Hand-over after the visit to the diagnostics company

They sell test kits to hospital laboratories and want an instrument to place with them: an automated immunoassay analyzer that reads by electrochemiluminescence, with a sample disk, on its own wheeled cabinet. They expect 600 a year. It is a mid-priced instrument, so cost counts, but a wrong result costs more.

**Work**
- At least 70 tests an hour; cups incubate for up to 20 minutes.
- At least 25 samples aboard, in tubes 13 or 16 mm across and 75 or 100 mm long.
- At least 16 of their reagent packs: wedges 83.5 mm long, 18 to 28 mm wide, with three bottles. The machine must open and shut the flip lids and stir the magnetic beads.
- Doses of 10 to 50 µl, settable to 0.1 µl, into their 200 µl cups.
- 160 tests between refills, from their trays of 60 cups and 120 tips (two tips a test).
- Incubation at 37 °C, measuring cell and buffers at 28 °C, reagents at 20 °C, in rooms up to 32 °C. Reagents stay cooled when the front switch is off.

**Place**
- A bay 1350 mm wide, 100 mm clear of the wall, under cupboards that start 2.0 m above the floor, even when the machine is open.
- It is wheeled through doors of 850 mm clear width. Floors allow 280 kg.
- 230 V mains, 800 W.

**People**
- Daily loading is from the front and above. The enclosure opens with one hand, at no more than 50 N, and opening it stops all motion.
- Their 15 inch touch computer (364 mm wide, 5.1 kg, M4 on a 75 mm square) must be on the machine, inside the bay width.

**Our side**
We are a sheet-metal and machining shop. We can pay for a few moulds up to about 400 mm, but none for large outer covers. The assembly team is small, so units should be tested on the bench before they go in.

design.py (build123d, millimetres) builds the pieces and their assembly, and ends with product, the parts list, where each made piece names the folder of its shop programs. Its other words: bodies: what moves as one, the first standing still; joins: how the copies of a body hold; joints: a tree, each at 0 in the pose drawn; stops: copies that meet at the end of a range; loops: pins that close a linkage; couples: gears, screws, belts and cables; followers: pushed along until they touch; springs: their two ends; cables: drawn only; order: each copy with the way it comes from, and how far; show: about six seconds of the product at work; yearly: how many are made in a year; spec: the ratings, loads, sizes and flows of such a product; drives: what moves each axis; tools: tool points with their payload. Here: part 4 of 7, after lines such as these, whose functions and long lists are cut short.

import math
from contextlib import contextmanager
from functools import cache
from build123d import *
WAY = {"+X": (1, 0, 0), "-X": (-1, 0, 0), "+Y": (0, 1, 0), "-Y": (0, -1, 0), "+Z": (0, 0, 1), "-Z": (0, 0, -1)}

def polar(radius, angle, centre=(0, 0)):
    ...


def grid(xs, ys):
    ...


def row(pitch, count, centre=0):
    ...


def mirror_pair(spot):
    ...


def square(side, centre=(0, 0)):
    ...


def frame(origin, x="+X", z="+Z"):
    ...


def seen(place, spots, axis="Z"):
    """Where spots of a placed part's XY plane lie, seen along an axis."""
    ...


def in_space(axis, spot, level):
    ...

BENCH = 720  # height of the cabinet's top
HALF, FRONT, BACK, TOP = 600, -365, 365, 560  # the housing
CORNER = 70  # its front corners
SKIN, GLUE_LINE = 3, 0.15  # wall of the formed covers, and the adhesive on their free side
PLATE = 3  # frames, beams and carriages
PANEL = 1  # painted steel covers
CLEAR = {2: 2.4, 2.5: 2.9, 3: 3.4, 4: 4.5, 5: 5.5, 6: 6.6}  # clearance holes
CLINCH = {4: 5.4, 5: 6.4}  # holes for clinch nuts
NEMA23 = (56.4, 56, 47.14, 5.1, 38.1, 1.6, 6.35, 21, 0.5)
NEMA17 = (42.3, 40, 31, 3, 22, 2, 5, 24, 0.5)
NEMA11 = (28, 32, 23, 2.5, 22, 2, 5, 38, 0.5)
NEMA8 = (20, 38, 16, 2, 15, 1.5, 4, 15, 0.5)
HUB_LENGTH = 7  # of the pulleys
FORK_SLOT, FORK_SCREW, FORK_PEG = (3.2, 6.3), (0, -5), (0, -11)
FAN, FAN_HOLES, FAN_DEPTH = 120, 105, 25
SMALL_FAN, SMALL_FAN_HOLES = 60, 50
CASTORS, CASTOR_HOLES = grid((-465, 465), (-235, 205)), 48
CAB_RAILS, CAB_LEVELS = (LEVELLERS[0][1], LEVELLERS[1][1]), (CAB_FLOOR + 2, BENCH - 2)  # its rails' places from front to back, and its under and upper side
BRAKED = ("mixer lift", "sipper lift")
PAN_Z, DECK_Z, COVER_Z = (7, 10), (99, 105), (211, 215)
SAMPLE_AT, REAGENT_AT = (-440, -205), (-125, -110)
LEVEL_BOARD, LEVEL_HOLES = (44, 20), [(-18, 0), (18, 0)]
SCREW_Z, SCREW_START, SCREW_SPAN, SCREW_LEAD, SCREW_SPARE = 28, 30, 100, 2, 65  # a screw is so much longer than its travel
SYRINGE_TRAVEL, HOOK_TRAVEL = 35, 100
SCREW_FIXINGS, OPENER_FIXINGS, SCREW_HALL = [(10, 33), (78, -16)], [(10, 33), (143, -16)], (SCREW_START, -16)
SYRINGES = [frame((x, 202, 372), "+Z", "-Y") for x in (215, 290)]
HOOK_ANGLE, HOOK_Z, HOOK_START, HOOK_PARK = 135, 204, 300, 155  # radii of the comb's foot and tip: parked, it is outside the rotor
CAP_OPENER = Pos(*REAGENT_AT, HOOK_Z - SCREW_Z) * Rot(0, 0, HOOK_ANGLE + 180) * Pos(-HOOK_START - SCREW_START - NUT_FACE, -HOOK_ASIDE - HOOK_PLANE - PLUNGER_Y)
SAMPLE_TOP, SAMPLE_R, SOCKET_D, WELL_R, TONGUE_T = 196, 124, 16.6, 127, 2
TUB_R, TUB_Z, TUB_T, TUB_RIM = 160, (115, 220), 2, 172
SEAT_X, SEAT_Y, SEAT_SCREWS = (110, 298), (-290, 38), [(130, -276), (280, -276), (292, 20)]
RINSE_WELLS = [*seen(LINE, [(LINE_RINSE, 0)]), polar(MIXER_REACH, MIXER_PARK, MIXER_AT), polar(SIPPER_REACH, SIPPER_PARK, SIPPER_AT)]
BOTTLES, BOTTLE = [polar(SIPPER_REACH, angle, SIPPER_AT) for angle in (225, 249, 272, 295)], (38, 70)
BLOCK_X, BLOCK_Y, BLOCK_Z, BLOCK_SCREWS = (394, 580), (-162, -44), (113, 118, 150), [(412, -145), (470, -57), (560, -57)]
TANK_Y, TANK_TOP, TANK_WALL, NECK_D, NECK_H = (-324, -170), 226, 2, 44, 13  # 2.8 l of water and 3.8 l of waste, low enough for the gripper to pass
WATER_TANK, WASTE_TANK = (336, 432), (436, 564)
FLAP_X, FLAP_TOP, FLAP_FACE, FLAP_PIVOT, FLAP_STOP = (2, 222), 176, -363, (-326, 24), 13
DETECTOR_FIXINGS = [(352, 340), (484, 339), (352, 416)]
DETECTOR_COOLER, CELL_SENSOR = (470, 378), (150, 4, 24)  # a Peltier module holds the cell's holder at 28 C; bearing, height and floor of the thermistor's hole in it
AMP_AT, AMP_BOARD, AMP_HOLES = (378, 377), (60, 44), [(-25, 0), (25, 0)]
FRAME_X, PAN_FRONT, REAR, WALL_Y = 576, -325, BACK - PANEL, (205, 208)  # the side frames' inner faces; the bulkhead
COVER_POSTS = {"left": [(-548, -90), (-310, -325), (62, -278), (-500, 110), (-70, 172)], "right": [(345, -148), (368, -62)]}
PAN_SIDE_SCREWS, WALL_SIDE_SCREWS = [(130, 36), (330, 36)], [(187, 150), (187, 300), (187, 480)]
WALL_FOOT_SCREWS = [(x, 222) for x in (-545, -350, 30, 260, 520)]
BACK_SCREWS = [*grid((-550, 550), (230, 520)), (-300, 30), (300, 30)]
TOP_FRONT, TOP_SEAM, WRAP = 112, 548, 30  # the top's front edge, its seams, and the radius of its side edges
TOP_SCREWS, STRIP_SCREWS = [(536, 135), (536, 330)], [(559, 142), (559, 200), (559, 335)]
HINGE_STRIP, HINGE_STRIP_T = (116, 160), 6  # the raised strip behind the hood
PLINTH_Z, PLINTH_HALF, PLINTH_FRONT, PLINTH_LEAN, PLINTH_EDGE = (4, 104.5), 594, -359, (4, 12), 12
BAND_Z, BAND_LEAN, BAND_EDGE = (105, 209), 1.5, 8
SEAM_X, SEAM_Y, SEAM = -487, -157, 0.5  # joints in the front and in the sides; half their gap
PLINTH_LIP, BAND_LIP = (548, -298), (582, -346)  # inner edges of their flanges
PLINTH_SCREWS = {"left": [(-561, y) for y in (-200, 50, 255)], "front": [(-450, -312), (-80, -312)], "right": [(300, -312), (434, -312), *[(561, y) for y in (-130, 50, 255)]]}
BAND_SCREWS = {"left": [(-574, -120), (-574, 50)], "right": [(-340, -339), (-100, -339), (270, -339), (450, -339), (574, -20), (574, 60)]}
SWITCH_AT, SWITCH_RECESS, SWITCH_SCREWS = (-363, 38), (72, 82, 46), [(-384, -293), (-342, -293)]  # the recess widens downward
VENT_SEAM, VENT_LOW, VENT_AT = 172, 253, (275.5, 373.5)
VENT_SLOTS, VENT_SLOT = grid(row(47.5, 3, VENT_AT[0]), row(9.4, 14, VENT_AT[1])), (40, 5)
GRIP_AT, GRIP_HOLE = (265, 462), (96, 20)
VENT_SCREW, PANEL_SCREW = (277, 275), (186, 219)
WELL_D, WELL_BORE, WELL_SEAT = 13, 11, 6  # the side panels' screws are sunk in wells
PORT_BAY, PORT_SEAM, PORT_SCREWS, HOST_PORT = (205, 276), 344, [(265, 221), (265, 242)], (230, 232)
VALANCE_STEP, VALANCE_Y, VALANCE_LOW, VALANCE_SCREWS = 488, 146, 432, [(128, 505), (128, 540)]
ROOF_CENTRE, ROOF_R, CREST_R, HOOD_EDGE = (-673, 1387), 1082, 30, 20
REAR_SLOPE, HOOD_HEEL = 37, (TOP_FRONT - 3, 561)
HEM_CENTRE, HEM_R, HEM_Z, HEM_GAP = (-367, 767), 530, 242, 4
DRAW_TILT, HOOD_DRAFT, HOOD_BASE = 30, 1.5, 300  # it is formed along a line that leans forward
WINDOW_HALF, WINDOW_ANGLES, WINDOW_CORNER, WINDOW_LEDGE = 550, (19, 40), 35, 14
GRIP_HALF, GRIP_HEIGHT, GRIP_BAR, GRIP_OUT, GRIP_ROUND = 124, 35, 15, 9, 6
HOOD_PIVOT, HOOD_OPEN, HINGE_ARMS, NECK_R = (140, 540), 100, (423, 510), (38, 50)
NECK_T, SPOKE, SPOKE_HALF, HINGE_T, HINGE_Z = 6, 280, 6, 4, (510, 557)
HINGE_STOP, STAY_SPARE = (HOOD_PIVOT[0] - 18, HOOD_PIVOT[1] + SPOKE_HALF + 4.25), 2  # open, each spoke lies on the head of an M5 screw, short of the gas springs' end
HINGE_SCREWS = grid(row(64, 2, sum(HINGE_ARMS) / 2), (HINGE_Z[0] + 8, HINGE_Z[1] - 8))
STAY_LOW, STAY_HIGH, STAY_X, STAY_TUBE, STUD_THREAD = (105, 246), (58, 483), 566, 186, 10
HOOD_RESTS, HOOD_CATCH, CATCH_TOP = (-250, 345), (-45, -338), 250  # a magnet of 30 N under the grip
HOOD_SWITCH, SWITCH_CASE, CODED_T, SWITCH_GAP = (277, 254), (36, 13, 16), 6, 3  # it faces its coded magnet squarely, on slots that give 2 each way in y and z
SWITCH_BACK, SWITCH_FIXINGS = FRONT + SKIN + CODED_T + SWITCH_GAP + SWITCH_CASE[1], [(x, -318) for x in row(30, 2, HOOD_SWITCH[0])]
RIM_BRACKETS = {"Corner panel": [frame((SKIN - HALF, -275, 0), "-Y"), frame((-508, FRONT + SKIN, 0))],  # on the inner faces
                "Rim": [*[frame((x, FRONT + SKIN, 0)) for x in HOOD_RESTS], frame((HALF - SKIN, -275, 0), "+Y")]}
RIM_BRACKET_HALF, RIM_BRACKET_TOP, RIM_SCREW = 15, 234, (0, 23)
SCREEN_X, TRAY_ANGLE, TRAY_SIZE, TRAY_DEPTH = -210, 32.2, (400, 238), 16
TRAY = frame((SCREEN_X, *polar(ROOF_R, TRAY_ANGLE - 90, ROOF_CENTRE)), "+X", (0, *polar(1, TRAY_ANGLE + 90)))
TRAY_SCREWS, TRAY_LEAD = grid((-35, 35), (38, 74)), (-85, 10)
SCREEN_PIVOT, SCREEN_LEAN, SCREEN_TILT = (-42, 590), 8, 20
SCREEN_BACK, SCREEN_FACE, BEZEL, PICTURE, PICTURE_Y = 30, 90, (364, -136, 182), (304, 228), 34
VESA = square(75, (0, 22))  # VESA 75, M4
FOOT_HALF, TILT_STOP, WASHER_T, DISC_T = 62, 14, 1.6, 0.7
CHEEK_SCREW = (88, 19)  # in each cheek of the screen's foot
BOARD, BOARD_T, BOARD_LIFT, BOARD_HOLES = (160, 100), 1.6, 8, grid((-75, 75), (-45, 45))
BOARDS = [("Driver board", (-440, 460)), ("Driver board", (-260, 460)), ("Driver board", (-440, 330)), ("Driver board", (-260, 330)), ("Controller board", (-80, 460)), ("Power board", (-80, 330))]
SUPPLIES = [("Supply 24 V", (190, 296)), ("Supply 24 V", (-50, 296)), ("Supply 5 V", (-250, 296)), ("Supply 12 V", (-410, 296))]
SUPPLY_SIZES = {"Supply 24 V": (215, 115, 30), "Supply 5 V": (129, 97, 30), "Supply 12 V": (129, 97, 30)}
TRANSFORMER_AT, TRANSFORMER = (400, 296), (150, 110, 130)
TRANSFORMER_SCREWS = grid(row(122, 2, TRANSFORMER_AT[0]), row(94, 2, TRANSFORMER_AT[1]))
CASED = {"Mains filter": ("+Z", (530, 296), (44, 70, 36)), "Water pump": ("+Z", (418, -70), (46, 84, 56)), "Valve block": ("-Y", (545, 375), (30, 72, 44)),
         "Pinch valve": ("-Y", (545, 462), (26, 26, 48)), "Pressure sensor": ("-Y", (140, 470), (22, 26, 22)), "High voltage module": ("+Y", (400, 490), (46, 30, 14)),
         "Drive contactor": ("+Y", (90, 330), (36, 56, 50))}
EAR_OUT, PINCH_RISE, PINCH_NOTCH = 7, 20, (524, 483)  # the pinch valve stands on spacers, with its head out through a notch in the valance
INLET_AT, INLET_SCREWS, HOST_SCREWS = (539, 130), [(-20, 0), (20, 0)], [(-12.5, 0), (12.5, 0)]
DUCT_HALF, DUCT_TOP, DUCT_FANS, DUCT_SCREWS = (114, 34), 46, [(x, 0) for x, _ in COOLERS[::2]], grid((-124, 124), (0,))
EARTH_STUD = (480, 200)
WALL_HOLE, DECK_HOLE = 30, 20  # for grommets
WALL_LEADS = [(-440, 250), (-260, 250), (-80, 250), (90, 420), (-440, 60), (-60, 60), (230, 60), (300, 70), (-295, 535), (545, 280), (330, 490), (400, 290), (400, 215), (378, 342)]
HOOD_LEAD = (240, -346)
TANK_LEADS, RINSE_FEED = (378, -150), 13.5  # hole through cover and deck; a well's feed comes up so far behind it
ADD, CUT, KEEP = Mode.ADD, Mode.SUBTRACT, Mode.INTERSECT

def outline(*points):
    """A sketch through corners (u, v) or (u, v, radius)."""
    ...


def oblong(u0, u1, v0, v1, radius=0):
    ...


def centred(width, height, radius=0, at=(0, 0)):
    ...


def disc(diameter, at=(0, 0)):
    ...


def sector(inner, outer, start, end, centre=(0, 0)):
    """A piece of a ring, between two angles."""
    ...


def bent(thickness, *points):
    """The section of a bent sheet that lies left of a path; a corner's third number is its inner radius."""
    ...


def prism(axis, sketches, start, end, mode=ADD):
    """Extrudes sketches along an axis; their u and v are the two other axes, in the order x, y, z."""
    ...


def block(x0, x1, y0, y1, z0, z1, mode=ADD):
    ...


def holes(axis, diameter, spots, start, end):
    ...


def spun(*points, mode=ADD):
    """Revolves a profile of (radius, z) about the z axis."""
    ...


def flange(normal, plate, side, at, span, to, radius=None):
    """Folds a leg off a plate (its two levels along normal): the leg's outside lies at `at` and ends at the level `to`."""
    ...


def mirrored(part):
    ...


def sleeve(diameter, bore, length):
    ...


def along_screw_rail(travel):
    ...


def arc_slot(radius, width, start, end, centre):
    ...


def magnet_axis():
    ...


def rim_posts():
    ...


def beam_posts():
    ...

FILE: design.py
def make_bulkhead():
    edge, top = FRAME_X - 2 * PLATE, TOP - PANEL
    with BuildPart() as wall:
        half = [(edge, PAN_Z[1] + 2 * PLATE), (edge, top - 12), (520, top - 12), (520, top)]
        prism("Y", outline(*half, *[(-x, z) for x, z in half[::-1]]), *WALL_Y)
        flange("Y", WALL_Y, "-Z", PAN_Z[1], (-560, 560), WALL_Y[1] + 24)
        for side, x in (("-X", -FRAME_X), ("+X", FRAME_X)):
            for span in ((112, 190), (250, 530)):
                flange("Y", WALL_Y, side, x, span, WALL_Y[0] - 30)
        holes("X", 5, WALL_SIDE_SCREWS, -FRAME_X, FRAME_X)
        holes("Z", CLEAR[5], WALL_FOOT_SCREWS, PAN_Z[1], PAN_Z[1] + PLATE)
        holes("Y", 5, [(sign * x, z) for x, z in HINGE_SCREWS for sign in (-1, 1)], *WALL_Y)
        holes("Y", 4, [*[spot for place in SYRINGES for spot in seen(place, SCREW_FIXINGS, "Y")], *DETECTOR_FIXINGS, *cased_screws("Y"), EARTH_STUD], *WALL_Y)
        holes("Y", 3, [(x + u, z + v) for _, (x, z) in BOARDS for u, v in BOARD_HOLES], *WALL_Y)
        holes("Y", CLEAR[4], [(AMP_AT[0] + x, AMP_AT[1]) for x, _ in AMP_HOLES[:1]], *WALL_Y)  # room for a spacer's stud
        prism("Y", (centred(50, 40, 3, magnet_axis()) + centred(64, 72, 3, (DETECTOR_COOLER[0], DETECTOR_COOLER[1] + 4))).face(), *WALL_Y, CUT)
        prism("Y", [centred(8, 50, 4, (x, 68)) for x in (*row(14, 20, -250), *row(14, 14, 90))], *WALL_Y, CUT)  # the coolers' air goes on to the two large fans
        holes("Y", WALL_HOLE, WALL_LEADS, *WALL_Y)
        holes("Y", CLEAR[4], [spot for place in SYRINGES for spot in seen(place, [*along_screw_rail(SYRINGE_TRAVEL), (SCREW_HALL[0] + 8, SCREW_HALL[1])], "Y")], *WALL_Y)  # room for the screws' tips
    return wall.part


def side_frame():
    plate, top = (FRAME_X, FRAME_X + PLATE), TOP - PANEL
    prism("X", outline((90, 16, 3), (REAR - 2 * PLATE, 16), (REAR - 2 * PLATE, top - 11), (TOP_FRONT + 2, top - 11), (TOP_FRONT + 2, 310), (90, 280)), *plate)
    flange("X", plate, "+Z", top, (TOP_FRONT + 2, REAR - 12), 525, 8)
    flange("X", plate, "+Y", REAR, (56, top - 16), 506)
    holes("X", CLEAR[5], PAN_SIDE_SCREWS + WALL_SIDE_SCREWS, *plate)
    holes("X", CLEAR[4], VALANCE_SCREWS, *plate)
    holes("X", FAN - 5, [VENT_AT], *plate)
    holes("X", 4, [*square(FAN_HOLES, VENT_AT), VENT_SCREW, PANEL_SCREW], *plate)
    holes("X", 6.2, [STAY_LOW], *plate)
    holes("Z", 4, TOP_SCREWS + STRIP_SCREWS, top - PLATE, top)
    holes("Y", 4, BACK_SCREWS[2:4], REAR - PLATE, REAR)


def make_right_frame():
    with BuildPart() as part:
        side_frame()
        prism("Y", centred(27.5, 47.5, 2, INLET_AT), REAR - PLATE, REAR, CUT)
        holes("Y", 3, [(INLET_AT[0] + x, INLET_AT[1]) for x, _ in INLET_SCREWS], REAR - PLATE, REAR)
    return part.part


def make_left_frame():
    with BuildPart() as part:
        side_frame()
        prism("X", centred(19.5, 11, 2, HOST_PORT), FRAME_X, FRAME_X + PLATE, CUT)
        holes("X", 3, PORT_SCREWS + [(HOST_PORT[0] + y, HOST_PORT[1]) for y, _ in HOST_SCREWS], FRAME_X, FRAME_X + PLATE)
    return mirrored(part.part)


# ---------------------------------------------------------------- plinth, band and panels
@cache
def skirt_body(levels, half, front, leans, corner, edge, inset):
    """All that a leaning wall and its flange enclose, carried on past the top and the back."""
    low, high = levels[0] + inset, levels[1] + 12
    side, nose = (math.tan(math.radians(lean)) for lean in leans)
    x = [half - inset * math.hypot(1, side) - (levels[1] - z) * side for z in (low, high)]
    y = [front + inset * math.hypot(1, nose) + (levels[1] - z) * nose for z in (low, high)]
    with BuildPart() as body:
        prism("Y", outline((-x[0], low), (x[0], low), (x[1], high), (-x[1], high)), -400, 460)
        prism("X", outline((y[0], low), (BACK + 30, low), (BACK + 40, high), (y[1], high)), -700, 700, KEEP)
        fillet([e for e in body.edges() if e.center().Y < 0 and low + 1 < e.center().Z < high - 1], corner - inset)
        fillet([e for e in body.edges().group_by(Axis.Z)[0] if e.center().Y < BACK], edge - inset)
    return body.part


def plinth_body(inset):
    return skirt_body(PLINTH_Z, PLINTH_HALF, PLINTH_FRONT, PLINTH_LEAN, CORNER - 6, PLINTH_EDGE, inset)


def band_body(inset):
    return skirt_body(BAND_Z, HALF, FRONT, (BAND_LEAN, BAND_LEAN), CORNER, BAND_EDGE, inset)


def plinth_face(z, inset=0):
    slope = math.tan(math.radians(PLINTH_LEAN[1]))
    return PLINTH_FRONT + inset * math.hypot(1, slope) + (PLINTH_Z[1] - z) * slope


def lip_edge(lip, corner, ears=()):
    """What is routed out of a skirt's floor: all but the flange and its ears."""
    ear = ((-32, 0, 8), (-7, 15, 8), (7, 15, 8), (32, 0, 8))
    side = [[(sign * (lip[0] - out), y + run, r) for x, y in ears if x * sign > 0 and y > lip[1] + 20 for run, out, r in ear] for sign in (-1, 1)]
    front = [(x + run, lip[1] + out, r) for x, y in ears if y < lip[1] + 20 for run, out, r in ear]
    return outline((-lip[0], lip[1], corner), *front, (lip[0], lip[1], corner), *side[1], (lip[0], 500), (-lip[0], 500), *side[0][::-1])


def skirt(body, levels, span, floor, screws):
    add(body(0))
    add(body(SKIN), mode=CUT)
    block(*span, -400, REAR - SEAM, *levels, KEEP)
    prism("Z", floor, levels[0] - 1, levels[0] + SKIN + 1, CUT)
    holes("Z", CLEAR[4], screws, levels[0], levels[0] + SKIN)


def make_left_plinth():
    with BuildPart() as part:
        skirt(plinth_body, PLINTH_Z, (-HALF, SEAM_X - SEAM), lip_edge(PLINTH_LIP, 24), PLINTH_SCREWS["left"])
    return part.part


def make_right_plinth():
    with BuildPart() as part:
        skirt(plinth_body, PLINTH_Z, (FLAP_X[1] + 2, HALF), lip_edge(PLINTH_LIP, 24), PLINTH_SCREWS["right"])
    return part.part


def make_front_plinth():
    low, top = PLINTH_Z
    with BuildPart() as part:
        prism("X", bent(SKIN, (plinth_face(top - 0.6), top - 0.6), (plinth_face(low), low, PLINTH_EDGE - SKIN), (PLINTH_LIP[1], low)), SEAM_X + SEAM, FLAP_X[0] - 2)
        face = Plane((SWITCH_AT[0], plinth_face(SWITCH_AT[1] + 2), SWITCH_AT[1] + 2), x_dir=(1, 0, 0), z_dir=(0, *polar(1, 180 + PLINTH_LEAN[1])))
        upper, lower, height = (size / 2 for size in SWITCH_RECESS)
        extrude(face * outline((-lower, -height, 2), (lower, -height, 2), (upper, height, 2), (-upper, height, 2)), amount=SKIN + 1, both=True, mode=CUT)
        holes("Z", CLEAR[4], PLINTH_SCREWS["front"], low, low + SKIN)
    return part.part


def make_left_band():
    with BuildPart() as part:
        skirt(band_body, BAND_Z, (-HALF, SEAM_X - SEAM), lip_edge(BAND_LIP, 52, BAND_SCREWS["left"]), BAND_SCREWS["left"])
    return part.part


def make_right_band():
    with BuildPart() as part:
        skirt(band_body, BAND_Z, (SEAM_X + SEAM, HALF), lip_edge(BAND_LIP, 52, BAND_SCREWS["right"]), BAND_SCREWS["right"])
        block(FLAP_X[0] - 2, FLAP_X[1] + 2, -400, -300, 0, FLAP_TOP + 2, CUT)
    return part.part


def hem_room(radius, level):
    """All that lies above the hood's lower edge, seen from the side."""
    return (disc(2 * radius, HEM_CENTRE) & oblong(-500, 500, level, 900)).face() + oblong(-500, HEM_CENTRE[0] + math.sqrt(radius ** 2 - (HEM_CENTRE[1] - level) ** 2), level, 900)


def rim_length(low, *corners):
    with BuildPart() as rim:
        prism("Z", bent(SKIN, *corners), low, 300)
        prism("X", hem_room(HEM_R + HEM_GAP, HEM_Z - HEM_GAP).face(), -700, 700, CUT)
    return rim.part


def make_rim():
    return rim_length(BAND_Z[1] + 0.3, (SEAM_X + SEAM, FRONT), (HALF, FRONT, CORNER - SKIN), (HALF, SEAM_Y - SEAM))


def make_corner_panel():
    return rim_length(BAND_Z[1] + 1, (-HALF, SEAM_Y - SEAM), (-HALF, FRONT, CORNER - SKIN), (SEAM_X - SEAM, FRONT))


def make_rim_bracket():
    low = COVER_Z[0] - 2
    with BuildPart() as bracket:
        prism("X", bent(2, (0, RIM_BRACKET_TOP), (0, low), (RIM_SCREW[1] + 7, low)), -RIM_BRACKET_HALF, RIM_BRACKET_HALF)
        holes("Z", CLEAR[4], [RIM_SCREW], low, COVER_Z[0])
    return bracket.part


def room_for_rim():
    """A deck cover lifts off past the rim's brackets and their screws."""
    prism("Z", [place * centred(2 * RIM_BRACKET_HALF + 4, 10, 2) for places in RIM_BRACKETS.values() for place in places], *COVER_Z, CUT)
    holes("Z", 9, rim_posts(), *COVER_Z)


def wrapped(low, start, end):
    prism("Y", bent(PANEL, (HALF, low), (HALF, TOP, WRAP - PANEL), (TOP_SEAM + SEAM, TOP)), start, end)


def make_right_panel():
    plate, low = (HALF - PANEL, HALF), BAND_Z[1] + 1
    with BuildPart() as panel:
        wrapped(low + 2, SEAM_Y + SEAM, VENT_SEAM - SEAM)
        prism("X", oblong(90, PORT_BAY[0], low, VENT_LOW - 1), *plate)
        flange("X", plate, "-Z", low, (SEAM_Y + SEAM, 84), HALF - 14)
        prism("X", [hem_room(HEM_R + HEM_GAP, HEM_Z).face() & oblong(-500, 500, 0, TOP - WRAP - 2), oblong(-500, TOP_FRONT, TOP - WRAP - 2, 900)], 500, 700, CUT)
        holes("X", WELL_D, [PANEL_SCREW], *plate)
        holes("Z", CLEAR[4], STRIP_SCREWS[:1], TOP - PANEL, TOP)
    return panel.part


def make_left_panel():
    return mirrored(make_right_panel())


def vent_cover():
    plate = (HALF - PANEL, HALF)
    wrapped(VENT_LOW, VENT_SEAM + SEAM, BACK)
    prism("X", [centred(*VENT_SLOT, VENT_SLOT[1] / 2, spot) for spot in VENT_SLOTS] + [centred(*GRIP_HOLE, 1, GRIP_AT)], *plate, CUT)
    holes("X", CLEAR[4], [VENT_SCREW], *plate)
    holes("Z", CLEAR[4], STRIP_SCREWS[1:], TOP - PANEL, TOP)


def make_left_vent_cover():
    with BuildPart() as cover:
        vent_cover()
    return mirrored(cover.part)


def make_right_vent_cover():
    with BuildPart() as cover:
        vent_cover()
        prism("X", oblong(PORT_BAY[0] + 1, BACK, BAND_Z[1] + 1, VENT_LOW), HALF - PANEL, HALF)
    return cover.part


def make_port_cover():
    wall = -FRAME_X - PLATE
    with BuildPart() as cover:
        prism("Z", bent(PANEL, (-HALF, PORT_SEAM - SEAM), (-HALF, PORT_BAY[1]), (wall - PANEL, PORT_BAY[1]), (wall - PANEL, PORT_BAY[1] - 18)), BAND_Z[1] + 1, VENT_LOW - 1)
        holes("X", CLEAR[3], PORT_SCREWS, wall - PANEL, wall)
    return cover.part


def make_pocket_grip():
    with BuildPart() as grip:
        prism("Z", centred(GRIP_HOLE[0] + 8, GRIP_HOLE[1] + 8, 2), 0, 1.5)
        prism("Z", centred(*GRIP_HOLE, 1), -16, 0)
        prism("Z", centred(GRIP_HOLE[0] - 3, GRIP_HOLE[1] - 3, 1), -14.5, 2, CUT)
    return grip.part


def make_top_cover():
    with BuildPart() as cover:
        block(SEAM - TOP_SEAM, TOP_SEAM - SEAM, TOP_FRONT, REAR - 2.5, TOP - PANEL, TOP)
        flange("Z", (TOP - PANEL, TOP), "+Y", REAR - SEAM, (-500, 500), TOP - 16)
        holes("Z", CLEAR[4], [(sign * x, y) for x, y in TOP_SCREWS for sign in (-1, 1)], TOP - PANEL, TOP)
    return cover.part


def make_hinge_strip():
    with BuildPart() as strip:
        prism("Z", oblong(WRAP - HALF, HALF - WRAP, *HINGE_STRIP, 2), TOP, TOP + HINGE_STRIP_T)
        holes("Z", 10, [spot for screw in (TOP_SCREWS[0], STRIP_SCREWS[0]) for spot in mirror_pair(screw)], TOP, TOP + HINGE_STRIP_T)
    return strip.part


def make_screw_well():
    """Its spigot is 0.03 tight in the panel."""
    hole, spigot, top = CLEAR[4] / 2, WELL_D / 2 + 0.015, HALF - FRAME_X - PLATE
    with BuildPart() as well:
        spun((hole, 0), (7.5, 0), (8, 0.5), (8, top - PANEL), (spigot, top - PANEL), (spigot, top - 0.3), (spigot - 0.3, top), (WELL_BORE / 2, top), (WELL_BORE / 2, WELL_SEAT), (hole, WELL_SEAT))
    return well.part


def make_back_cover():
    half = [(PLINTH_HALF - 7, PAN_Z[0], 8), (PLINTH_HALF, BAND_Z[0]), (HALF - 1.5, BAND_Z[0] + 6), (HALF - 1.5, TOP - 1.5, WRAP - 1.5)]
    with BuildPart() as cover:
        prism("Y", outline(*half, *[(-p[0], *p[1:]) for p in half[::-1]]), REAR, BACK)
        prism("Y", oblong(-HALF, 4 - HALF, BAND_Z[1] - 1, VENT_LOW + 1), REAR, BACK, CUT)
        prism("Z", bent(PANEL, (6 - HALF, BACK), (-HALF, BACK), (-HALF, PORT_SEAM + SEAM)), BAND_Z[1] + 1, VENT_LOW - 1)  # this tab ends the port bay
        holes("Y", CLEAR[4], BACK_SCREWS, REAR, BACK)
        prism("Y", [centred(56, 58, 3, INLET_AT)] + [centred(80, 5, 2.5, spot) for spot in grid(row(95, 8), row(12, 5, 90))], REAR, BACK, CUT)
    return cover.part


def make_valance():
    t, edge = 2, FRAME_X - 4
    with BuildPart() as valance:
        prism("X", bent(t, (TOP_FRONT, TOP - PANEL), (TOP_FRONT, VALANCE_STEP), (VALANCE_Y, VALANCE_STEP), (VALANCE_Y, VALANCE_LOW)), -edge, edge)
        prism("Y", [oblong(sign * 520, sign * 580, TOP - 12, TOP) for sign in (-1, 1)], TOP_FRONT, TOP_FRONT + t, CUT)
        for side, x in (("-X", -FRAME_X), ("+X", FRAME_X)):
            flange("Y", (TOP_FRONT, TOP_FRONT + t), side, x, (VALANCE_STEP + 9, TOP - 13), TOP_FRONT + 26)
        prism("Y", [oblong(sign * x - NECK_T / 2 - 1.5, sign * x + NECK_T / 2 + 1.5, VALANCE_STEP + 8, TOP + 9, 1) for x in HINGE_ARMS for sign in (-1, 1)] + [oblong(SCREEN_X - 95, SCREEN_X - 75, TOP - 30, TOP + 9, 8)], TOP_FRONT, TOP_FRONT + t, CUT)
        prism("Y", oblong(PINCH_NOTCH[0], HALF, VALANCE_LOW - 9, PINCH_NOTCH[1], 4), VALANCE_Y, VALANCE_Y + t, CUT)
        holes("X", CLINCH[4], VALANCE_SCREWS, -FRAME_X, FRAME_X)
    return valance.part

def make_left_deck_cover():
    inner, front = HALF - SKIN - SEAM, FRONT + SKIN + SEAM
    with BuildPart() as cover:
        prism("Z", outline((-inner, front, CORNER - SKIN), (325, front), (325, SEAT_Y[0] - 18), (SEAT_X[0] + 2, SEAT_Y[0] - 18, 5), (SEAT_X[0] + 2, -50, 3), (40, -50), (20, -20), (-30, 40), (-30, 200, 3),
                           (-520, 200, 3), (-520, 86, 5), (-inner, 86, 3)), *COVER_Z)
        holes("Z", 2 * WELL_R, [SAMPLE_AT], *COVER_Z)
        holes("Z", 2 * TUB_RIM + 1, [REAGENT_AT], *COVER_Z)
        holes("Z", 21, RINSE_WELLS[:2], *COVER_Z)
        x, y = beam_posts()[0]
        prism("Z", oblong(x - 11, x + 11, y - 11, 250, 11), *COVER_Z, CUT)  # the cover comes off past the pipettor's post
        prism("Z", Pos(0, 0, SCREW_Z - HOOK_Z) * CAP_OPENER * oblong(-50, HOOK_TRAVEL + SCREW_SPARE - 6, -28, 45, 6), *COVER_Z, CUT)
        holes("Z", CLEAR[4], [*COVER_POSTS["left"], *SWITCH_FIXINGS, HOOD_CATCH, HOOD_LEAD], *COVER_Z)
        room_for_rim()
    return cover.part


def make_right_deck_cover():
    inner, front = HALF - SKIN - SEAM, FRONT + SKIN + SEAM
    with BuildPart() as cover:
        prism("Z", outline((326, front), (inner, front, CORNER - SKIN), (inner, 86, 3), (560, 86, 3), (560, BLOCK_Y[1], 5), (326, BLOCK_Y[1], 5)), *COVER_Z)
        prism("Z", [oblong(WATER_TANK[0] - 1, WASTE_TANK[1] + 1, TANK_Y[0] - 1, TANK_Y[1] + 1, 24)] + [centred(BOTTLE[0] + 1, BOTTLE[1] + 1, 8, spot) for spot in BOTTLES], *COVER_Z, CUT)
        holes("Z", CLEAR[4], COVER_POSTS["right"], *COVER_Z)
        holes("Z", 16, [TANK_LEADS], *COVER_Z)
        room_for_rim()
    return cover.part


def make_switch_bracket():
    plate, (x, z) = (PAN_FRONT, PAN_FRONT + 1.5), SWITCH_AT
    with BuildPart() as bracket:
        prism("Y", oblong(x - 41, x + 41, PAN_Z[1] + 3, z + 34), *plate)
        flange("Y", plate, "-Z", PAN_Z[1], (x - 30, x + 30), PAN_FRONT + 39)
        for side, at in (("-X", x - 44), ("+X", x + 44)):
            flange("Y", plate, side, at, (PAN_Z[1] + 10, z + 34), PAN_FRONT - 11)
        prism("Y", centred(28.5, 22, 0, SWITCH_AT), *plate, CUT)
        holes("Z", CLEAR[4], SWITCH_SCREWS, PAN_Z[1], PAN_Z[1] + 2)
    return bracket.part


# ---------------------------------------------------------------- hood
def drawn(y, z):
    """A point of the side view in the hood's own frame, whose z is the way it leaves its tool."""
    return polar(math.hypot(y, z), math.degrees(math.atan2(z, y)) - DRAW_TILT)


def roof(angle, depth=0):
    return polar(ROOF_R + depth, angle - 90, ROOF_CENTRE)


def heel(up, depth):
    """A point of the hood's rear slope: so far up from its edge, and so far under its outside."""
    return polar(depth, 270 - REAR_SLOPE, polar(up, 180 - REAR_SLOPE, HOOD_HEEL))


@cache
def hood_body(inset):
    draft = math.tan(math.radians(HOOD_DRAFT))
    with BuildPart() as body:
        prism("X", outline(*[drawn(*p) for p in ((FRONT + inset, 100), heel(-200, inset), heel(150, inset), (FRONT + inset, 700))]), -700, 700)
        holes("X", 2 * (ROOF_R + inset), [drawn(*ROOF_CENTRE)], -700, 700)
        fillet(max(body.edges().filter_by(Axis.X), key=lambda e: e.center().Z + e.center().Y), CREST_R - inset)
        prism("Y", outline((inset - HALF, HOOD_BASE), (HALF - inset, HOOD_BASE), (HALF - inset - 300 * draft, HOOD_BASE + 300), (inset - HALF + 300 * draft, HOOD_BASE + 300)), -400, 600, KEEP)
        nose = min(body.faces(), key=lambda f: f.center().Y)
        fillet([e for e in nose.edges() if abs(e.center().X) > 100], CORNER - inset)
        tops = [f for f in body.faces() if abs(f.center().X) < 1 and f.center().Z > HOOD_BASE + 1 and f.center().Y > -100]
        fillet([e for f in tops for e in f.edges() if abs(e.center().X) > 100 or e.center().Y < -100], HOOD_EDGE - inset)
    return body.part


def window_opening():
    front, back = (drawn(*roof(angle, SKIN / 2))[0] for angle in WINDOW_ANGLES)
    return oblong(-WINDOW_HALF - 0.6, WINDOW_HALF + 0.6, front - 1, back + 1, WINDOW_CORNER)


def hood_side():
    """All of the hood that is left on when it is trimmed, seen from the side."""
    return Rot(0, 0, -DRAW_TILT) * (hem_room(HEM_R, HEM_Z) & oblong(-500, HOOD_HEEL[0], 0, 900)).face()


def make_hood():
    with BuildPart() as hood:
        add(hood_body(0))
        add(hood_body(SKIN), mode=CUT)
        prism("X", hood_side(), -700, 700, KEEP)
        prism("Z", window_opening(), HOOD_BASE + 110, HOOD_BASE + 300, CUT)
    return hood.part


def roof_sheet(depth, span, angles, corner, grow=0, mode=ADD):
    """A sheet that follows the roof's arc, with its edges square to it."""
    turn = math.degrees(grow / ROOF_R)
    with BuildPart() as sheet:
        prism("X", sector(ROOF_R + depth, ROOF_R + depth + SKIN, angles[0] - 90 - turn, angles[1] - 90 + turn, ROOF_CENTRE), span[0] - grow, span[1] + grow)
        fillet([e for e in sheet.edges() if e.length < SKIN + 0.1], corner + grow)
    add(sheet.part, mode=mode)


def make_window():
    with BuildPart() as window:
        roof_sheet(0, (-WINDOW_HALF, WINDOW_HALF), WINDOW_ANGLES, WINDOW_CORNER)
        roof_sheet(0, row(TRAY_SIZE[0], 2, SCREEN_X), row(math.degrees(TRAY_SIZE[1] / ROOF_R), 2, TRAY_ANGLE), 20, -7, CUT)
    return window.part


def make_window_ledge():
    with BuildPart() as ledge:
        for grow, mode in ((WINDOW_LEDGE - 2, ADD), (-WINDOW_LEDGE, CUT)):
            roof_sheet(SKIN, (-WINDOW_HALF, WINDOW_HALF), WINDOW_ANGLES, WINDOW_CORNER, grow, mode)
    return ledge.part


def make_hood_grip():
    inner, top = GRIP_HALF - GRIP_BAR, GRIP_HEIGHT - GRIP_BAR
    with BuildPart() as grip:
        prism("Z", outline((-GRIP_HALF, 0), (-inner, 0), (4 - inner, top, 9), (inner - 4, top, 9), (inner, 0), (GRIP_HALF, 0), (GRIP_HALF - 7, GRIP_HEIGHT, 24), (7 - GRIP_HALF, GRIP_HEIGHT, 24)), 0, GRIP_OUT)
        fillet([e for e in grip.edges().group_by(Axis.Z)[-1] if e.center().Y > 1], GRIP_ROUND)
    return grip.part


def make_hood_rest():
    inner, ledge = FRONT + SKIN, HEM_Z - HEM_GAP
    with BuildPart() as rest:
        prism("X", outline((FRONT + 0.5, ledge), (inner, ledge), (inner, RIM_BRACKET_TOP), (inner + 4, RIM_BRACKET_TOP), (inner + 4, HEM_Z, 2), (FRONT + 0.5, HEM_Z)), -3, 3)
    return rest.part


def make_hood_beam():
    with BuildPart() as part:
        prism("X", bent(PLATE, heel(3, SKIN), heel(30, SKIN), heel(30, SKIN + 24)), -FRAME_X, FRAME_X)
    return part.part


def make_hinge_arm():
    under, sides = outline(heel(-20, SKIN + PLATE), heel(40, SKIN + PLATE), heel(40, -40), heel(-20, -40)), (-NECK_T / 2, NECK_T / 2)
    with BuildPart() as arm:
        prism("X", sector(*NECK_R, 135, SPOKE + 3, HOOD_PIVOT), *sides)
        prism("X", Pos(*HOOD_PIVOT) * Rot(0, 0, SPOKE) * oblong(0, NECK_R[1] - 0.5, -SPOKE_HALF, SPOKE_HALF), *sides)
        prism("X", disc(20, HOOD_PIVOT), *sides)
        prism("X", under, *sides, CUT)
        holes("X", 8.2, [HOOD_PIVOT], *sides)
    return arm.part


def hinge_half():
    return (HINGE_ARMS[1] - HINGE_ARMS[0]) / 2 + NECK_T / 2 + 0.5 + HINGE_T


def make_hinge_bracket():
    half, front, (low, top) = hinge_half(), HINGE_STOP[0] - 7, HINGE_Z
    with BuildPart() as bracket:
        prism("Z", bent(HINGE_T, (half, front), (half, WALL_Y[0], 5), (-half, WALL_Y[0], 5), (-half, front)), low, top)
        prism("X", outline((front, HOOD_PIVOT[1] - 8), (WALL_Y[0] - 25, low), (front, low)), -half, half, CUT)
        holes("X", 8.1, [HOOD_PIVOT], -half, half)
        holes("X", 5, [HINGE_STOP], -half, half)
        holes("Y", CLEAR[5], [(x - sum(HINGE_ARMS) / 2, z) for x, z in HINGE_SCREWS], WALL_Y[0] - HINGE_T, WALL_Y[0])
    return bracket.part


def make_hood_strike():
    with BuildPart() as strike:
        prism("X", bent(2, (FRONT + SKIN, CATCH_TOP + 30), (FRONT + SKIN, CATCH_TOP), (HOOD_CATCH[1] + 11, CATCH_TOP)), -20, 20)
    return strike.part


def make_hood_catch():
    with BuildPart() as pot:
        add(sleeve(20, CLEAR[4], 7))
        holes("Z", 8, [(0, 0)], 2.5, 7)
    return pot.part


def switch_threads():
    return [(x, 0) for x in row(22, 2)]


def make_hood_switch():
    width, depth, height = SWITCH_CASE
    with BuildPart() as switch:
        prism("Z", centred(width, height, 1), 0, depth)
        holes("Z", 3, switch_threads(), 0, 6)
    return switch.part


def make_hood_switch_bracket():
    (x, z), foot = HOOD_SWITCH, COVER_Z[1]
    with BuildPart() as bracket:
        prism("X", bent(2, (SWITCH_BACK, z + 11), (SWITCH_BACK, foot), (SWITCH_FIXINGS[0][1] + 8, foot)), x - 22, x + 22)
        prism("Z", [centred(CLEAR[4], CLEAR[4] + 4, CLEAR[4] / 2, spot) for spot in SWITCH_FIXINGS], foot, foot + 2, CUT)
        prism("Y", [centred(CLEAR[3], CLEAR[3] + 4, CLEAR[3] / 2, (x + u, z)) for u, _ in switch_threads()], SWITCH_BACK, SWITCH_BACK + 2, CUT)
    return bracket.part


def grooved_end(z):
    """The end of an 8 mm pin with the groove for an E-clip."""
    return [(3.98, z), (3, z), (3, z + 0.75), (3.98, z + 0.75), (3.98, z + 2.5), (3.4, z + 3), (0, z + 3)]


def make_hinge_pin():
    with BuildPart() as pin:
        spun((0, -2.5), (5, -2.5), (5, 0), (3.98, 0), *grooved_end(2 * hinge_half() + 0.2))
    return pin.part


def make_stay_bracket():
    y, z = STAY_HIGH
    with BuildPart() as bracket:
        prism("X", outline(heel(4, SKIN + 1.5), heel(30, SKIN + 1.5), (*heel(36, SKIN + 26), 6), (y - 16, z - 10, 10), (y + 10, z - 16, 10)), 0, PLATE)
        holes("X", 6.2, [STAY_HIGH], 0, PLATE)
    return bracket.part


def make_stay_stud():
    collar = FRAME_X - STAY_X - 3
    with BuildPart() as stud:
        spun((0, -STUD_THREAD), (2.4, -STUD_THREAD), (3, 0.6 - STUD_THREAD), (3, -1.5), (2.3, -1.5), (2.3, 0), (5.5, 0), (5.5, collar), (3.98, collar), *grooved_end(collar + 6.2))
    return stud.part


def stay_length(angle):
    y, z = (a - b for a, b in zip(STAY_HIGH, HOOD_PIVOT))
    return math.dist(STAY_LOW, polar(math.hypot(y, z), math.degrees(math.atan2(z, y)) - angle, HOOD_PIVOT))


def make_gas_spring_rod():
    piston = stay_length(0) - STAY_TUBE - 16 + 8 + stay_length(HOOD_OPEN) - stay_length(0) + STAY_SPARE
    with BuildPart() as rod:
        spun((0, 6), (4, 6), (4, piston), (7.4, piston), (7.4, piston + 8), (0, piston + 8))
        prism("X", disc(16), -3, 3)
        holes("X", 8.1, [(0, 0)], -4, 4)
    return rod.part


def make_gas_spring_tube():
    end = stay_length(0)
    with BuildPart() as tube:
        low = end - 16 - STAY_TUBE
        spun((4.05, low), (9, low), (9, end - 16, 2), (2.5, end - 16), (2.5, end - 6), (0, end - 6), (0, end - 20), (7.5, end - 20), (7.5, low + 8), (4.05, low + 8))
        prism("X", disc(16, (0, end)), -3, 3)
        holes("X", 8.1, [(0, end)], -4, 4)
    return tube.part


def pad(width, depth, height):
    with BuildPart() as part:
        prism("Z", centred(width, depth, 1), 0, height)
    return part.part


# ---------------------------------------------------------------- screen
@cache
def tray_body(inset):
    """All that lies under the tray's face."""
    width, length = TRAY_SIZE
    with BuildPart() as dish:
        with BuildSketch(Plane.XY.offset(-TRAY_DEPTH - inset)):
            grow = inset * math.tan(math.radians(37.5))
            RectangleRounded(width - 44 + 2 * grow, length - 44 + 2 * grow, 10 + grow)
        extrude(amount=50, taper=-15)
    with BuildPart() as body:
        block(-width / 2 - 30, width / 2 + 30, -length / 2 - 30, length / 2 + 30, -TRAY_DEPTH - 15, 40)
        holes("X", 2 * (ROOF_R - SKIN + inset), [(0, ROOF_R)], -300, 300)
        add(dish.part, mode=CUT)
        inside = [e for e in body.edges() if abs(e.center().X) < width / 2 and abs(e.center().Y) < length / 2]
        fillet([e for e in inside if e.bounding_box().min.Z > -SKIN], 4 - inset)
        fillet([e for e in body.edges() if abs(e.bounding_box().max.Z + TRAY_DEPTH + inset) < 0.01], 4 + inset)
    return body.part


def make_screen_tray():
    with BuildPart() as part:
        add(tray_body(0))
        add(tray_body(SKIN), mode=CUT)
        prism("Z", centred(*TRAY_SIZE, 20), -TRAY_DEPTH - 10, 30, KEEP)
        holes("Z", CLEAR[4], TRAY_SCREWS, -TRAY_DEPTH - SKIN, 0)
        holes("Z", 16, [TRAY_LEAD], -TRAY_DEPTH - SKIN, 0)
    return part.part


def in_tray(point):
    return tuple((TRAY.inverse() * Pos(SCREEN_X, *point)).position)[1:]


def make_screen_stiffener():
    under, (a, b) = -TRAY_DEPTH - SKIN, (in_tray(heel(30 + PLATE, SKIN + depth)) for depth in (8, 24))
    knee = a[0] + (b[0] - a[0]) * (under - a[1]) / (b[1] - a[1])
    with BuildPart() as part:
        prism("X", bent(PLATE, a, (knee, under), (15, under)), -FOOT_HALF, FOOT_HALF)
        holes("Z", 4, TRAY_SCREWS, under - PLATE, under)
    return part.part


def make_tray_guard():
    with BuildPart() as guard:  # a low wall that keeps pens and spills from the cable hole
        prism("Z", bent(SKIN, (-125, 30), (-125, -58, 5), (125, -58, 5), (125, 30)), 0, 20)
    return guard.part


def make_screen_foot():
    plate, pivot = (-TRAY_DEPTH, 2 - TRAY_DEPTH), in_tray(SCREEN_PIVOT)
    with BuildPart() as foot:
        block(4 - FOOT_HALF, FOOT_HALF - 4, 28, 84, *plate)
        for sign, side in ((-1, "-X"), (1, "+X")):
            flange("Z", plate, side, sign * FOOT_HALF, (28, 84), plate[1] + 10)
            cheek = outline((28, plate[1] + 10), (84, plate[1] + 10), polar(21, -25, pivot), polar(21, 145, pivot)) + disc(42, pivot)
            prism("X", cheek.face(), sign * (FOOT_HALF - 2), sign * FOOT_HALF)
        holes("X", 6.2, [pivot], -FOOT_HALF, FOOT_HALF)
        holes("X", 4, [CHEEK_SCREW], -FOOT_HALF, FOOT_HALF)
        start = 270 - SCREEN_LEAN - TRAY_ANGLE
        prism("X", arc_slot(TILT_STOP, 5.7, start - SCREEN_TILT + 0.4, start - 0.4, pivot), -FOOT_HALF, FOOT_HALF, CUT)
        holes("Z", CLEAR[4], TRAY_SCREWS, *plate)
    return foot.part


def make_screen_bracket():
    half, plate = FOOT_HALF - 2 - WASHER_T, (SCREEN_BACK - 2, SCREEN_BACK)
    with BuildPart() as bracket:
        block(4 - half, half - 4, -24, 68, *plate)
        for sign, side in ((-1, "-X"), (1, "+X")):
            flange("Z", plate, side, sign * half, (-24, 68), plate[0] - 8)
            prism("X", outline((-24, plate[0] - 8), (-20, -14, 12), (12, -14, 12), (68, plate[0] - 8)), sign * (half - 2), sign * half)
        holes("X", 6.2, [(0, 0)], -half, half)
        holes("X", 3, [(-TILT_STOP, 0)], -half, half)
        holes("Z", CLEAR[4], VESA, *plate)
    return bracket.part


def make_touch_computer():
    half, low, top = BEZEL[0] / 2, *BEZEL[1:]
    with BuildPart() as case:
        prism("Z", oblong(-half, half, low, top, 22), SCREEN_FACE - 32, SCREEN_FACE)
        fillet(case.edges().group_by(Axis.Z)[-1], 4)
        loft([Plane.XY.offset(SCREEN_FACE - 32) * oblong(-145, 145, -102, 150, 12), Plane.XY.offset(SCREEN_BACK) * oblong(-139, 139, -96, 106, 6)], ruled=True)  # the rear housing's top slopes up to the panel
        prism("Z", centred(PICTURE[0] + 4, PICTURE[1] + 4, 1, (0, PICTURE_Y)), SCREEN_FACE - 4, SCREEN_FACE, CUT)
        prism("Z", [centred(18, 2, 1, spot) for spot in grid((-141, 141), row(5, 6, -110))], SCREEN_FACE - 2, SCREEN_FACE, CUT)  # loudspeakers
        holes("Z", 4, [(58, -122), (70, -122)], SCREEN_FACE - 2, SCREEN_FACE)  # lamps
        prism("Z", (oblong(-half - 1, half + 1, low - 1, top + 1, 23) - oblong(1 - half, half - 1, low + 1, top - 1, 21)).face(), SCREEN_FACE - 25.4, SCREEN_FACE - 24.6, CUT)  # the bezel's seam
        side = frame((-145, 5, SCREEN_FACE - 32), "+Y", (-math.cos(math.radians(12)), 0, -math.sin(math.radians(12))))
        for seam in (centred(170, 20, 2, (0, 13)) - centred(168.6, 18.6, 1.3, (0, 13)), disc(6, (76, 13)) - disc(4.6, (76, 13))):  # the drive bay's cover, and its screw
            extrude(side * seam.face(), amount=1, both=True, mode=CUT)
        holes("Z", 4, VESA, SCREEN_BACK, SCREEN_BACK + 8)
    return case.part


def make_touch_glass():
    with BuildPart() as glass:
        prism("Z", centred(PICTURE[0] + 1.6, PICTURE[1] + 1.6, 1, (0, PICTURE_Y)), SCREEN_FACE - 4, SCREEN_FACE - 2)
    return glass.part


def make_stylus():
    with BuildPart() as pen:
        spun((0, -50), (3, -48), (5, -30), (5, -14), (7, -14), (7, 12), (5, 12), (5, 46), (3.5, 52), (0, 52))
        block(-6, 6, 0, 8, -12, 10)
    return pen.part


# ---------------------------------------------------------------- electrics and fluidics
def bare_board(size, spots):
    with BuildPart() as board:
        prism("Z", centred(*size, 2), 0, BOARD_T)
        holes("Z", 3.2, spots, 0, BOARD_T)
    return board.part


def make_driver_board():
    return bare_board(BOARD, BOARD_HOLES)


def make_controller_board():
    return bare_board(BOARD, BOARD_HOLES)


def make_power_board():
    return bare_board(BOARD, BOARD_HOLES)


def make_amplifier_board():
    return bare_board(AMP_BOARD, AMP_HOLES)


def make_level_board():
    return bare_board(LEVEL_BOARD, LEVEL_HOLES)


def supply_holes(name):
    return grid(row(SUPPLY_SIZES[name][0] - 65, 2), (-25, 25))


def supply_screws():
    return [(x + u, y + v) for name, (x, y) in SUPPLIES for u, v in supply_holes(name)]


def supply(name):
    length, width, height = SUPPLY_SIZES[name]
    with BuildPart() as case:
        block(-length / 2, length / 2, -width / 2, width / 2, 0, height)
        block(length / 2 - 17, length / 2, -width / 2, width / 2, 14, height, CUT)  # the terminals lie on this step
        prism("Z", [centred(4, width - 30, 0, (x, 0)) for x in row(12, int(length // 16), -9)], height - 1, height, CUT)
        holes("Z", 4, supply_holes(name), 0, 4)
    return case.part


def make_transformer():
    length, width, height = TRANSFORMER
    with BuildPart() as unit:
        prism("Z", centred(length, width, 3), 0, 3)
        block(-length / 2, length / 2, -30, 30, 3, height)
        prism("Z", centred(length * 0.62, width, 18), 28, height - 25)
        holes("Z", CLEAR[5], [(x - TRANSFORMER_AT[0], y - TRANSFORMER_AT[1]) for x, y in TRANSFORMER_SCREWS], 0, 3)
    return unit.part


def ears(name):
    reach = CASED[name][2][1] / 2 + EAR_OUT
    return [(0, -reach), (0, reach)]


def cased_place(name):
    way, spot, _ = CASED[name]
    return frame(in_space(way[1], spot, {"+Z": PAN_Z[1], "-Y": WALL_Y[0], "+Y": WALL_Y[1]}[way]), "+X", way) * Pos(0, 0, PINCH_RISE * (name == "Pinch valve"))


def cased_screws(axis):
    return [spot for name, (way, _, _) in CASED.items() if way[1] == axis for spot in seen(cased_place(name), ears(name), axis)]


def cased(name, coils=0):
    """A unit as it is sold: a body on a foot with two ears, and as many round coils or heads on top."""
    width, length, height = CASED[name][2]
    with BuildPart() as unit:
        prism("Z", centred(16, length + 2 * EAR_OUT + 12, 4), 0, 2)
        prism("Z", centred(width, length, 2), 0, height * (0.4 if coils else 1))
        if coils:
            prism("Z", [disc(min(width, length / coils) - 2, (0, y)) for y in row(length / coils, coils)], height * 0.4, height)
        holes("Z", CLEAR[4], ears(name), 0, 2)
    return unit.part


def make_mains_inlet():
    with BuildPart() as inlet:
        prism("Z", centred(50, 51.5, 4), 0, 3)
        prism("Z", centred(27, 47, 2), -24, 0)
        prism("Z", outline((-12, -22), (12, -22), (12, -11), (7, -6), (-7, -6), (-12, -11)), -14, 3, CUT)  # IEC 60320 C14
        prism("Z", [centred(2, 4, 0, spot) for spot in ((-7, -16), (7, -16), (0, -12))], -14, -1)
        prism("Z", centred(18, 12, 1, (0, 14)), 3, 7)
        holes("Z", CLEAR[3], INLET_SCREWS, 0, 3)
    return inlet.part


def make_front_switch():
    with BuildPart() as switch:
        prism("Z", centred(31, 25, 1), 0, 2.2)
        prism("Z", centred(28.5, 22), -17, 0)
        prism("Y", outline((-11, 2.2), (11, 2.2), (11, 7), (0, 4.5), (-11, 4)), -9, 9)
    return switch.part


def make_host_port():
    with BuildPart() as port:  # D-subminiature, 9 ways
        prism("Z", centred(31, 12.5, 1), 0, 1)
        prism("Z", centred(19, 10.5, 2), -10, 0)
        prism("Z", outline((-7.5, -4, 2), (7.5, -4, 2), (8.9, 4, 2), (-8.9, 4, 2)), 1, 7)
        holes("Z", 1.2, [(x, 1.4) for x in row(2.8, 5)] + [(x, -1.4) for x in row(2.8, 4)], 2, 7)
        holes("Z", CLEAR[3], HOST_SCREWS, 0, 1)
    return port.part


def make_fan_bracket():
    """A duct over the pan's slots, with two fans on top."""
    (length, width), pan, top = DUCT_HALF, PAN_Z[1] + 2, (DUCT_TOP - 2, DUCT_TOP)
    with BuildPart() as duct:
        foot = DUCT_SCREWS[1][0] + 7
        prism("Y", bent(2, (foot, pan), (length, pan), (length, DUCT_TOP), (-length, DUCT_TOP), (-length, pan), (-foot, pan)), 4 - width, width - 4)
        for side, y in (("-Y", -width), ("+Y", width)):
            flange("Z", top, side, y, (4.5 - length, length - 4.5), PAN_Z[1] + 0.5)
        holes("Z", SMALL_FAN - 6, DUCT_FANS, *top)
        holes("Z", 3, [spot for centre in DUCT_FANS for spot in square(SMALL_FAN_HOLES, centre)], *top)
        holes("Z", CLEAR[4], DUCT_SCREWS, PAN_Z[1], pan)
    return duct.part


def make_earth_lug():
    with BuildPart() as lug:
        prism("Z", (disc(8) + oblong(0, 9, -2, 2)).face(), 0, 0.8)
        prism("X", disc(4, (0, 1.7)), 7, 14)
        holes("Z", 4.3, [(0, 0)], 0, 1)
    return lug.part


def make_rubber_foot():
    with BuildPart() as foot:
        spun((0, 0), (0, -7), (13.5, -7), (15, 0))
    return foot.part


# ---------------------------------------------------------------- where the copies stand, and how they go together
PLACES, BODIES, ORDER = {}, {"frame": []}, [[]]
UNITS, SOCKETS = {}, {}  # frames that the leads and tubes start from
JOINS, JOINTS, STOPS, LOOPS, COUPLES, FOLLOWERS, SPRINGS, DRIVES, TOOLS, CABLES = ([] for _ in range(10))


class Unit:
    """A frame of reference on one body; what is put on it is listed in the order of assembly."""

    def __init__(self, place, body="frame"):
        self.place, self.body = place, body
        BODIES.setdefault(body, [])

    def on(self, place=Location(), body=None):
        return Unit(self.place * place, body or self.body)

    def point(self, *at):
        return [round(v, 3) for v in (self.place * Pos(*at)).position]

    def way(self, way):
        return [round(v, 6) for v in (self.place * Pos(*WAY.get(way, way))).position - self.place.position]

    def copy(self, piece, place=Location()):
        PLACES.setdefault(piece, []).append(self.place * place)
        BODIES[self.body].append(f"{piece}-{len(PLACES[piece])}")
        return BODIES[self.body][-1]

    def step(self, names, way="+Z", travel=60, **more):
        move = {"path": [self.way(leg) for leg in way]} if isinstance(way, list) else {"from": self.way(way), "travel": travel} if way else {}
        ORDER[-1].append({"put": names, **(move if ORDER[-1] else {}), **more})
        return names

    def put(self, piece, place=Location(), way="+Z", travel=60, **more):
        return self.step([self.copy(piece, place)], way, travel, **more)[0]

    def many(self, piece, way, spots, level, travel=30, aside=None):
        """Copies whose z axes point the way they come from: screws, nuts, posts; aside: a second leg of their way out."""
        path = [tuple(travel * v for v in WAY[way]), aside] if aside else way
        return self.step([self.copy(piece, frame(in_space(way[1], spot, level), "+Y" if way[1] == "X" else "+X", way)) for spot in spots], path, travel)

    @contextmanager
    def group(self, name, way="+Z", travel=200, **more):
        ORDER.append([])
        yield
        steps = ORDER.pop()
        ORDER[-1].append({"group": name, "steps": steps})
        self.step(["@" + name], way, travel, **more)

    def joint(self, name, kind, at, axis, limits=None, **more):
        """A joint on this body; gives the same frame on the body that it moves."""
        JOINTS.append({"name": name, "type": kind, "on": self.body, "moves": name, "at": self.point(*at), "axis": self.way(axis), **({"range": list(limits)} if limits else {}), **more})
        return self.on(body=name)


def join(how, one, *others):
    JOINS.extend([one, other, how] for other in others)


def stops(joint, *ends):
    STOPS.extend({"joint": joint, "at": at, "between": [a, b]} for at, a, b in ends)


def drive(joint, motor, rated, peak, speed):
    DRIVES.append({"joint": joint, "by": list(motor[:2]), "rated": rated, "peak": peak, "speed": speed, "brake": joint in BRAKED})


def copies(piece, shape):
    return [place * shape for place in PLACES[piece]]


FLOOR = Unit(Location())
BODY = FLOOR.on(Pos(0, 0, BENCH))


def motor(unit, size, rotor, turn=0, flat=0, braked=False):
    """Puts a stepper on the unit's origin, turned so that its socket is free; its shaft is a body of its own, with the flat at an angle."""
    shaft, case = unit.joint(rotor, "hinge", (0, 0, 0), "+Z"), unit.on(Rot(0, 0, turn))
    side, length = {56: NEMA23, 42: NEMA17, 28: NEMA11, 20: NEMA8}[size][:2]
    SOCKETS[rotor] = case.on(frame((0, -side / 2 - 2.5, 3.5 - length), "+X", "-Y"))
    piece = "Brake stepper" if braked else f"Stepper {size}"
    return *unit.step([case.copy(piece), shaft.copy(f"{piece} shaft", Rot(0, 0, flat))], "-Z"), shaft


def clinch(unit, sheet, size, way, spots, level):
    join("press", sheet, *unit.many(f"Clinch nut M{size}", way, spots, level, 5))


def washed(unit, way, spots, level, washer, size, screw, travel=20):
    unit.many(washer, way, spots, level, travel)
    unit.many(screw, way, spots, level + (size[2] if way[0] == "+" else -size[2]), travel)


def keyed(unit, piece, place, seat, way="+Z"):
    """Puts a pulley on its shaft, with the set screw on the flat."""
    name = unit.put(piece, place, way, 30)
    unit.on(place).many("Set screw M3x5", "+X", [(0, HUB_LENGTH / 2)], seat + 5, 8)
    return name


def fork(unit, name):
    SOCKETS[f"{name} home"] = unit.on(frame((0, -14, 4.7), "+X", "-Y"))
    unit.put("Fork sensor", travel=20)
    unit.many("Button screw M3x6", "+Z", [FORK_SCREW], 3)


def hall(unit, name, screw):
    SOCKETS[f"{name} home"] = unit.on(frame((-4, 0, 1.5), "+Y", "-X"))
    unit.put("Hall switch", travel=20)
    unit.many(f"Button screw {screw}", "+Z", [(8, 0)], 3)


def pivot_bush(unit, spots, level, way, screw="M4x10", aside=None):
    """Shoulder bushes through a 3 mm plate and its thrust washers, screwed to the face at level."""
    unit.many("Shoulder bush", way, spots, level, 70, aside)
    unit.many(f"Button screw {screw}", way, spots, level + (6 if way[0] == "+" else -6), 70)


def cabinet_frame(level):
    """Two rails, and the sills between them, which lie over the castors."""
    rails = FLOOR.step([FLOOR.copy("Cabinet rail", Pos(0, y, level)) for y in CAB_RAILS])
    sills = FLOOR.step([FLOOR.copy("Cabinet sill", Pos(x, sum(CAB_RAILS) / 2, level)) for x, _ in CASTORS[::2]])
    for rail in rails:
        join("weld", rail, *sills)
    return rails + sills
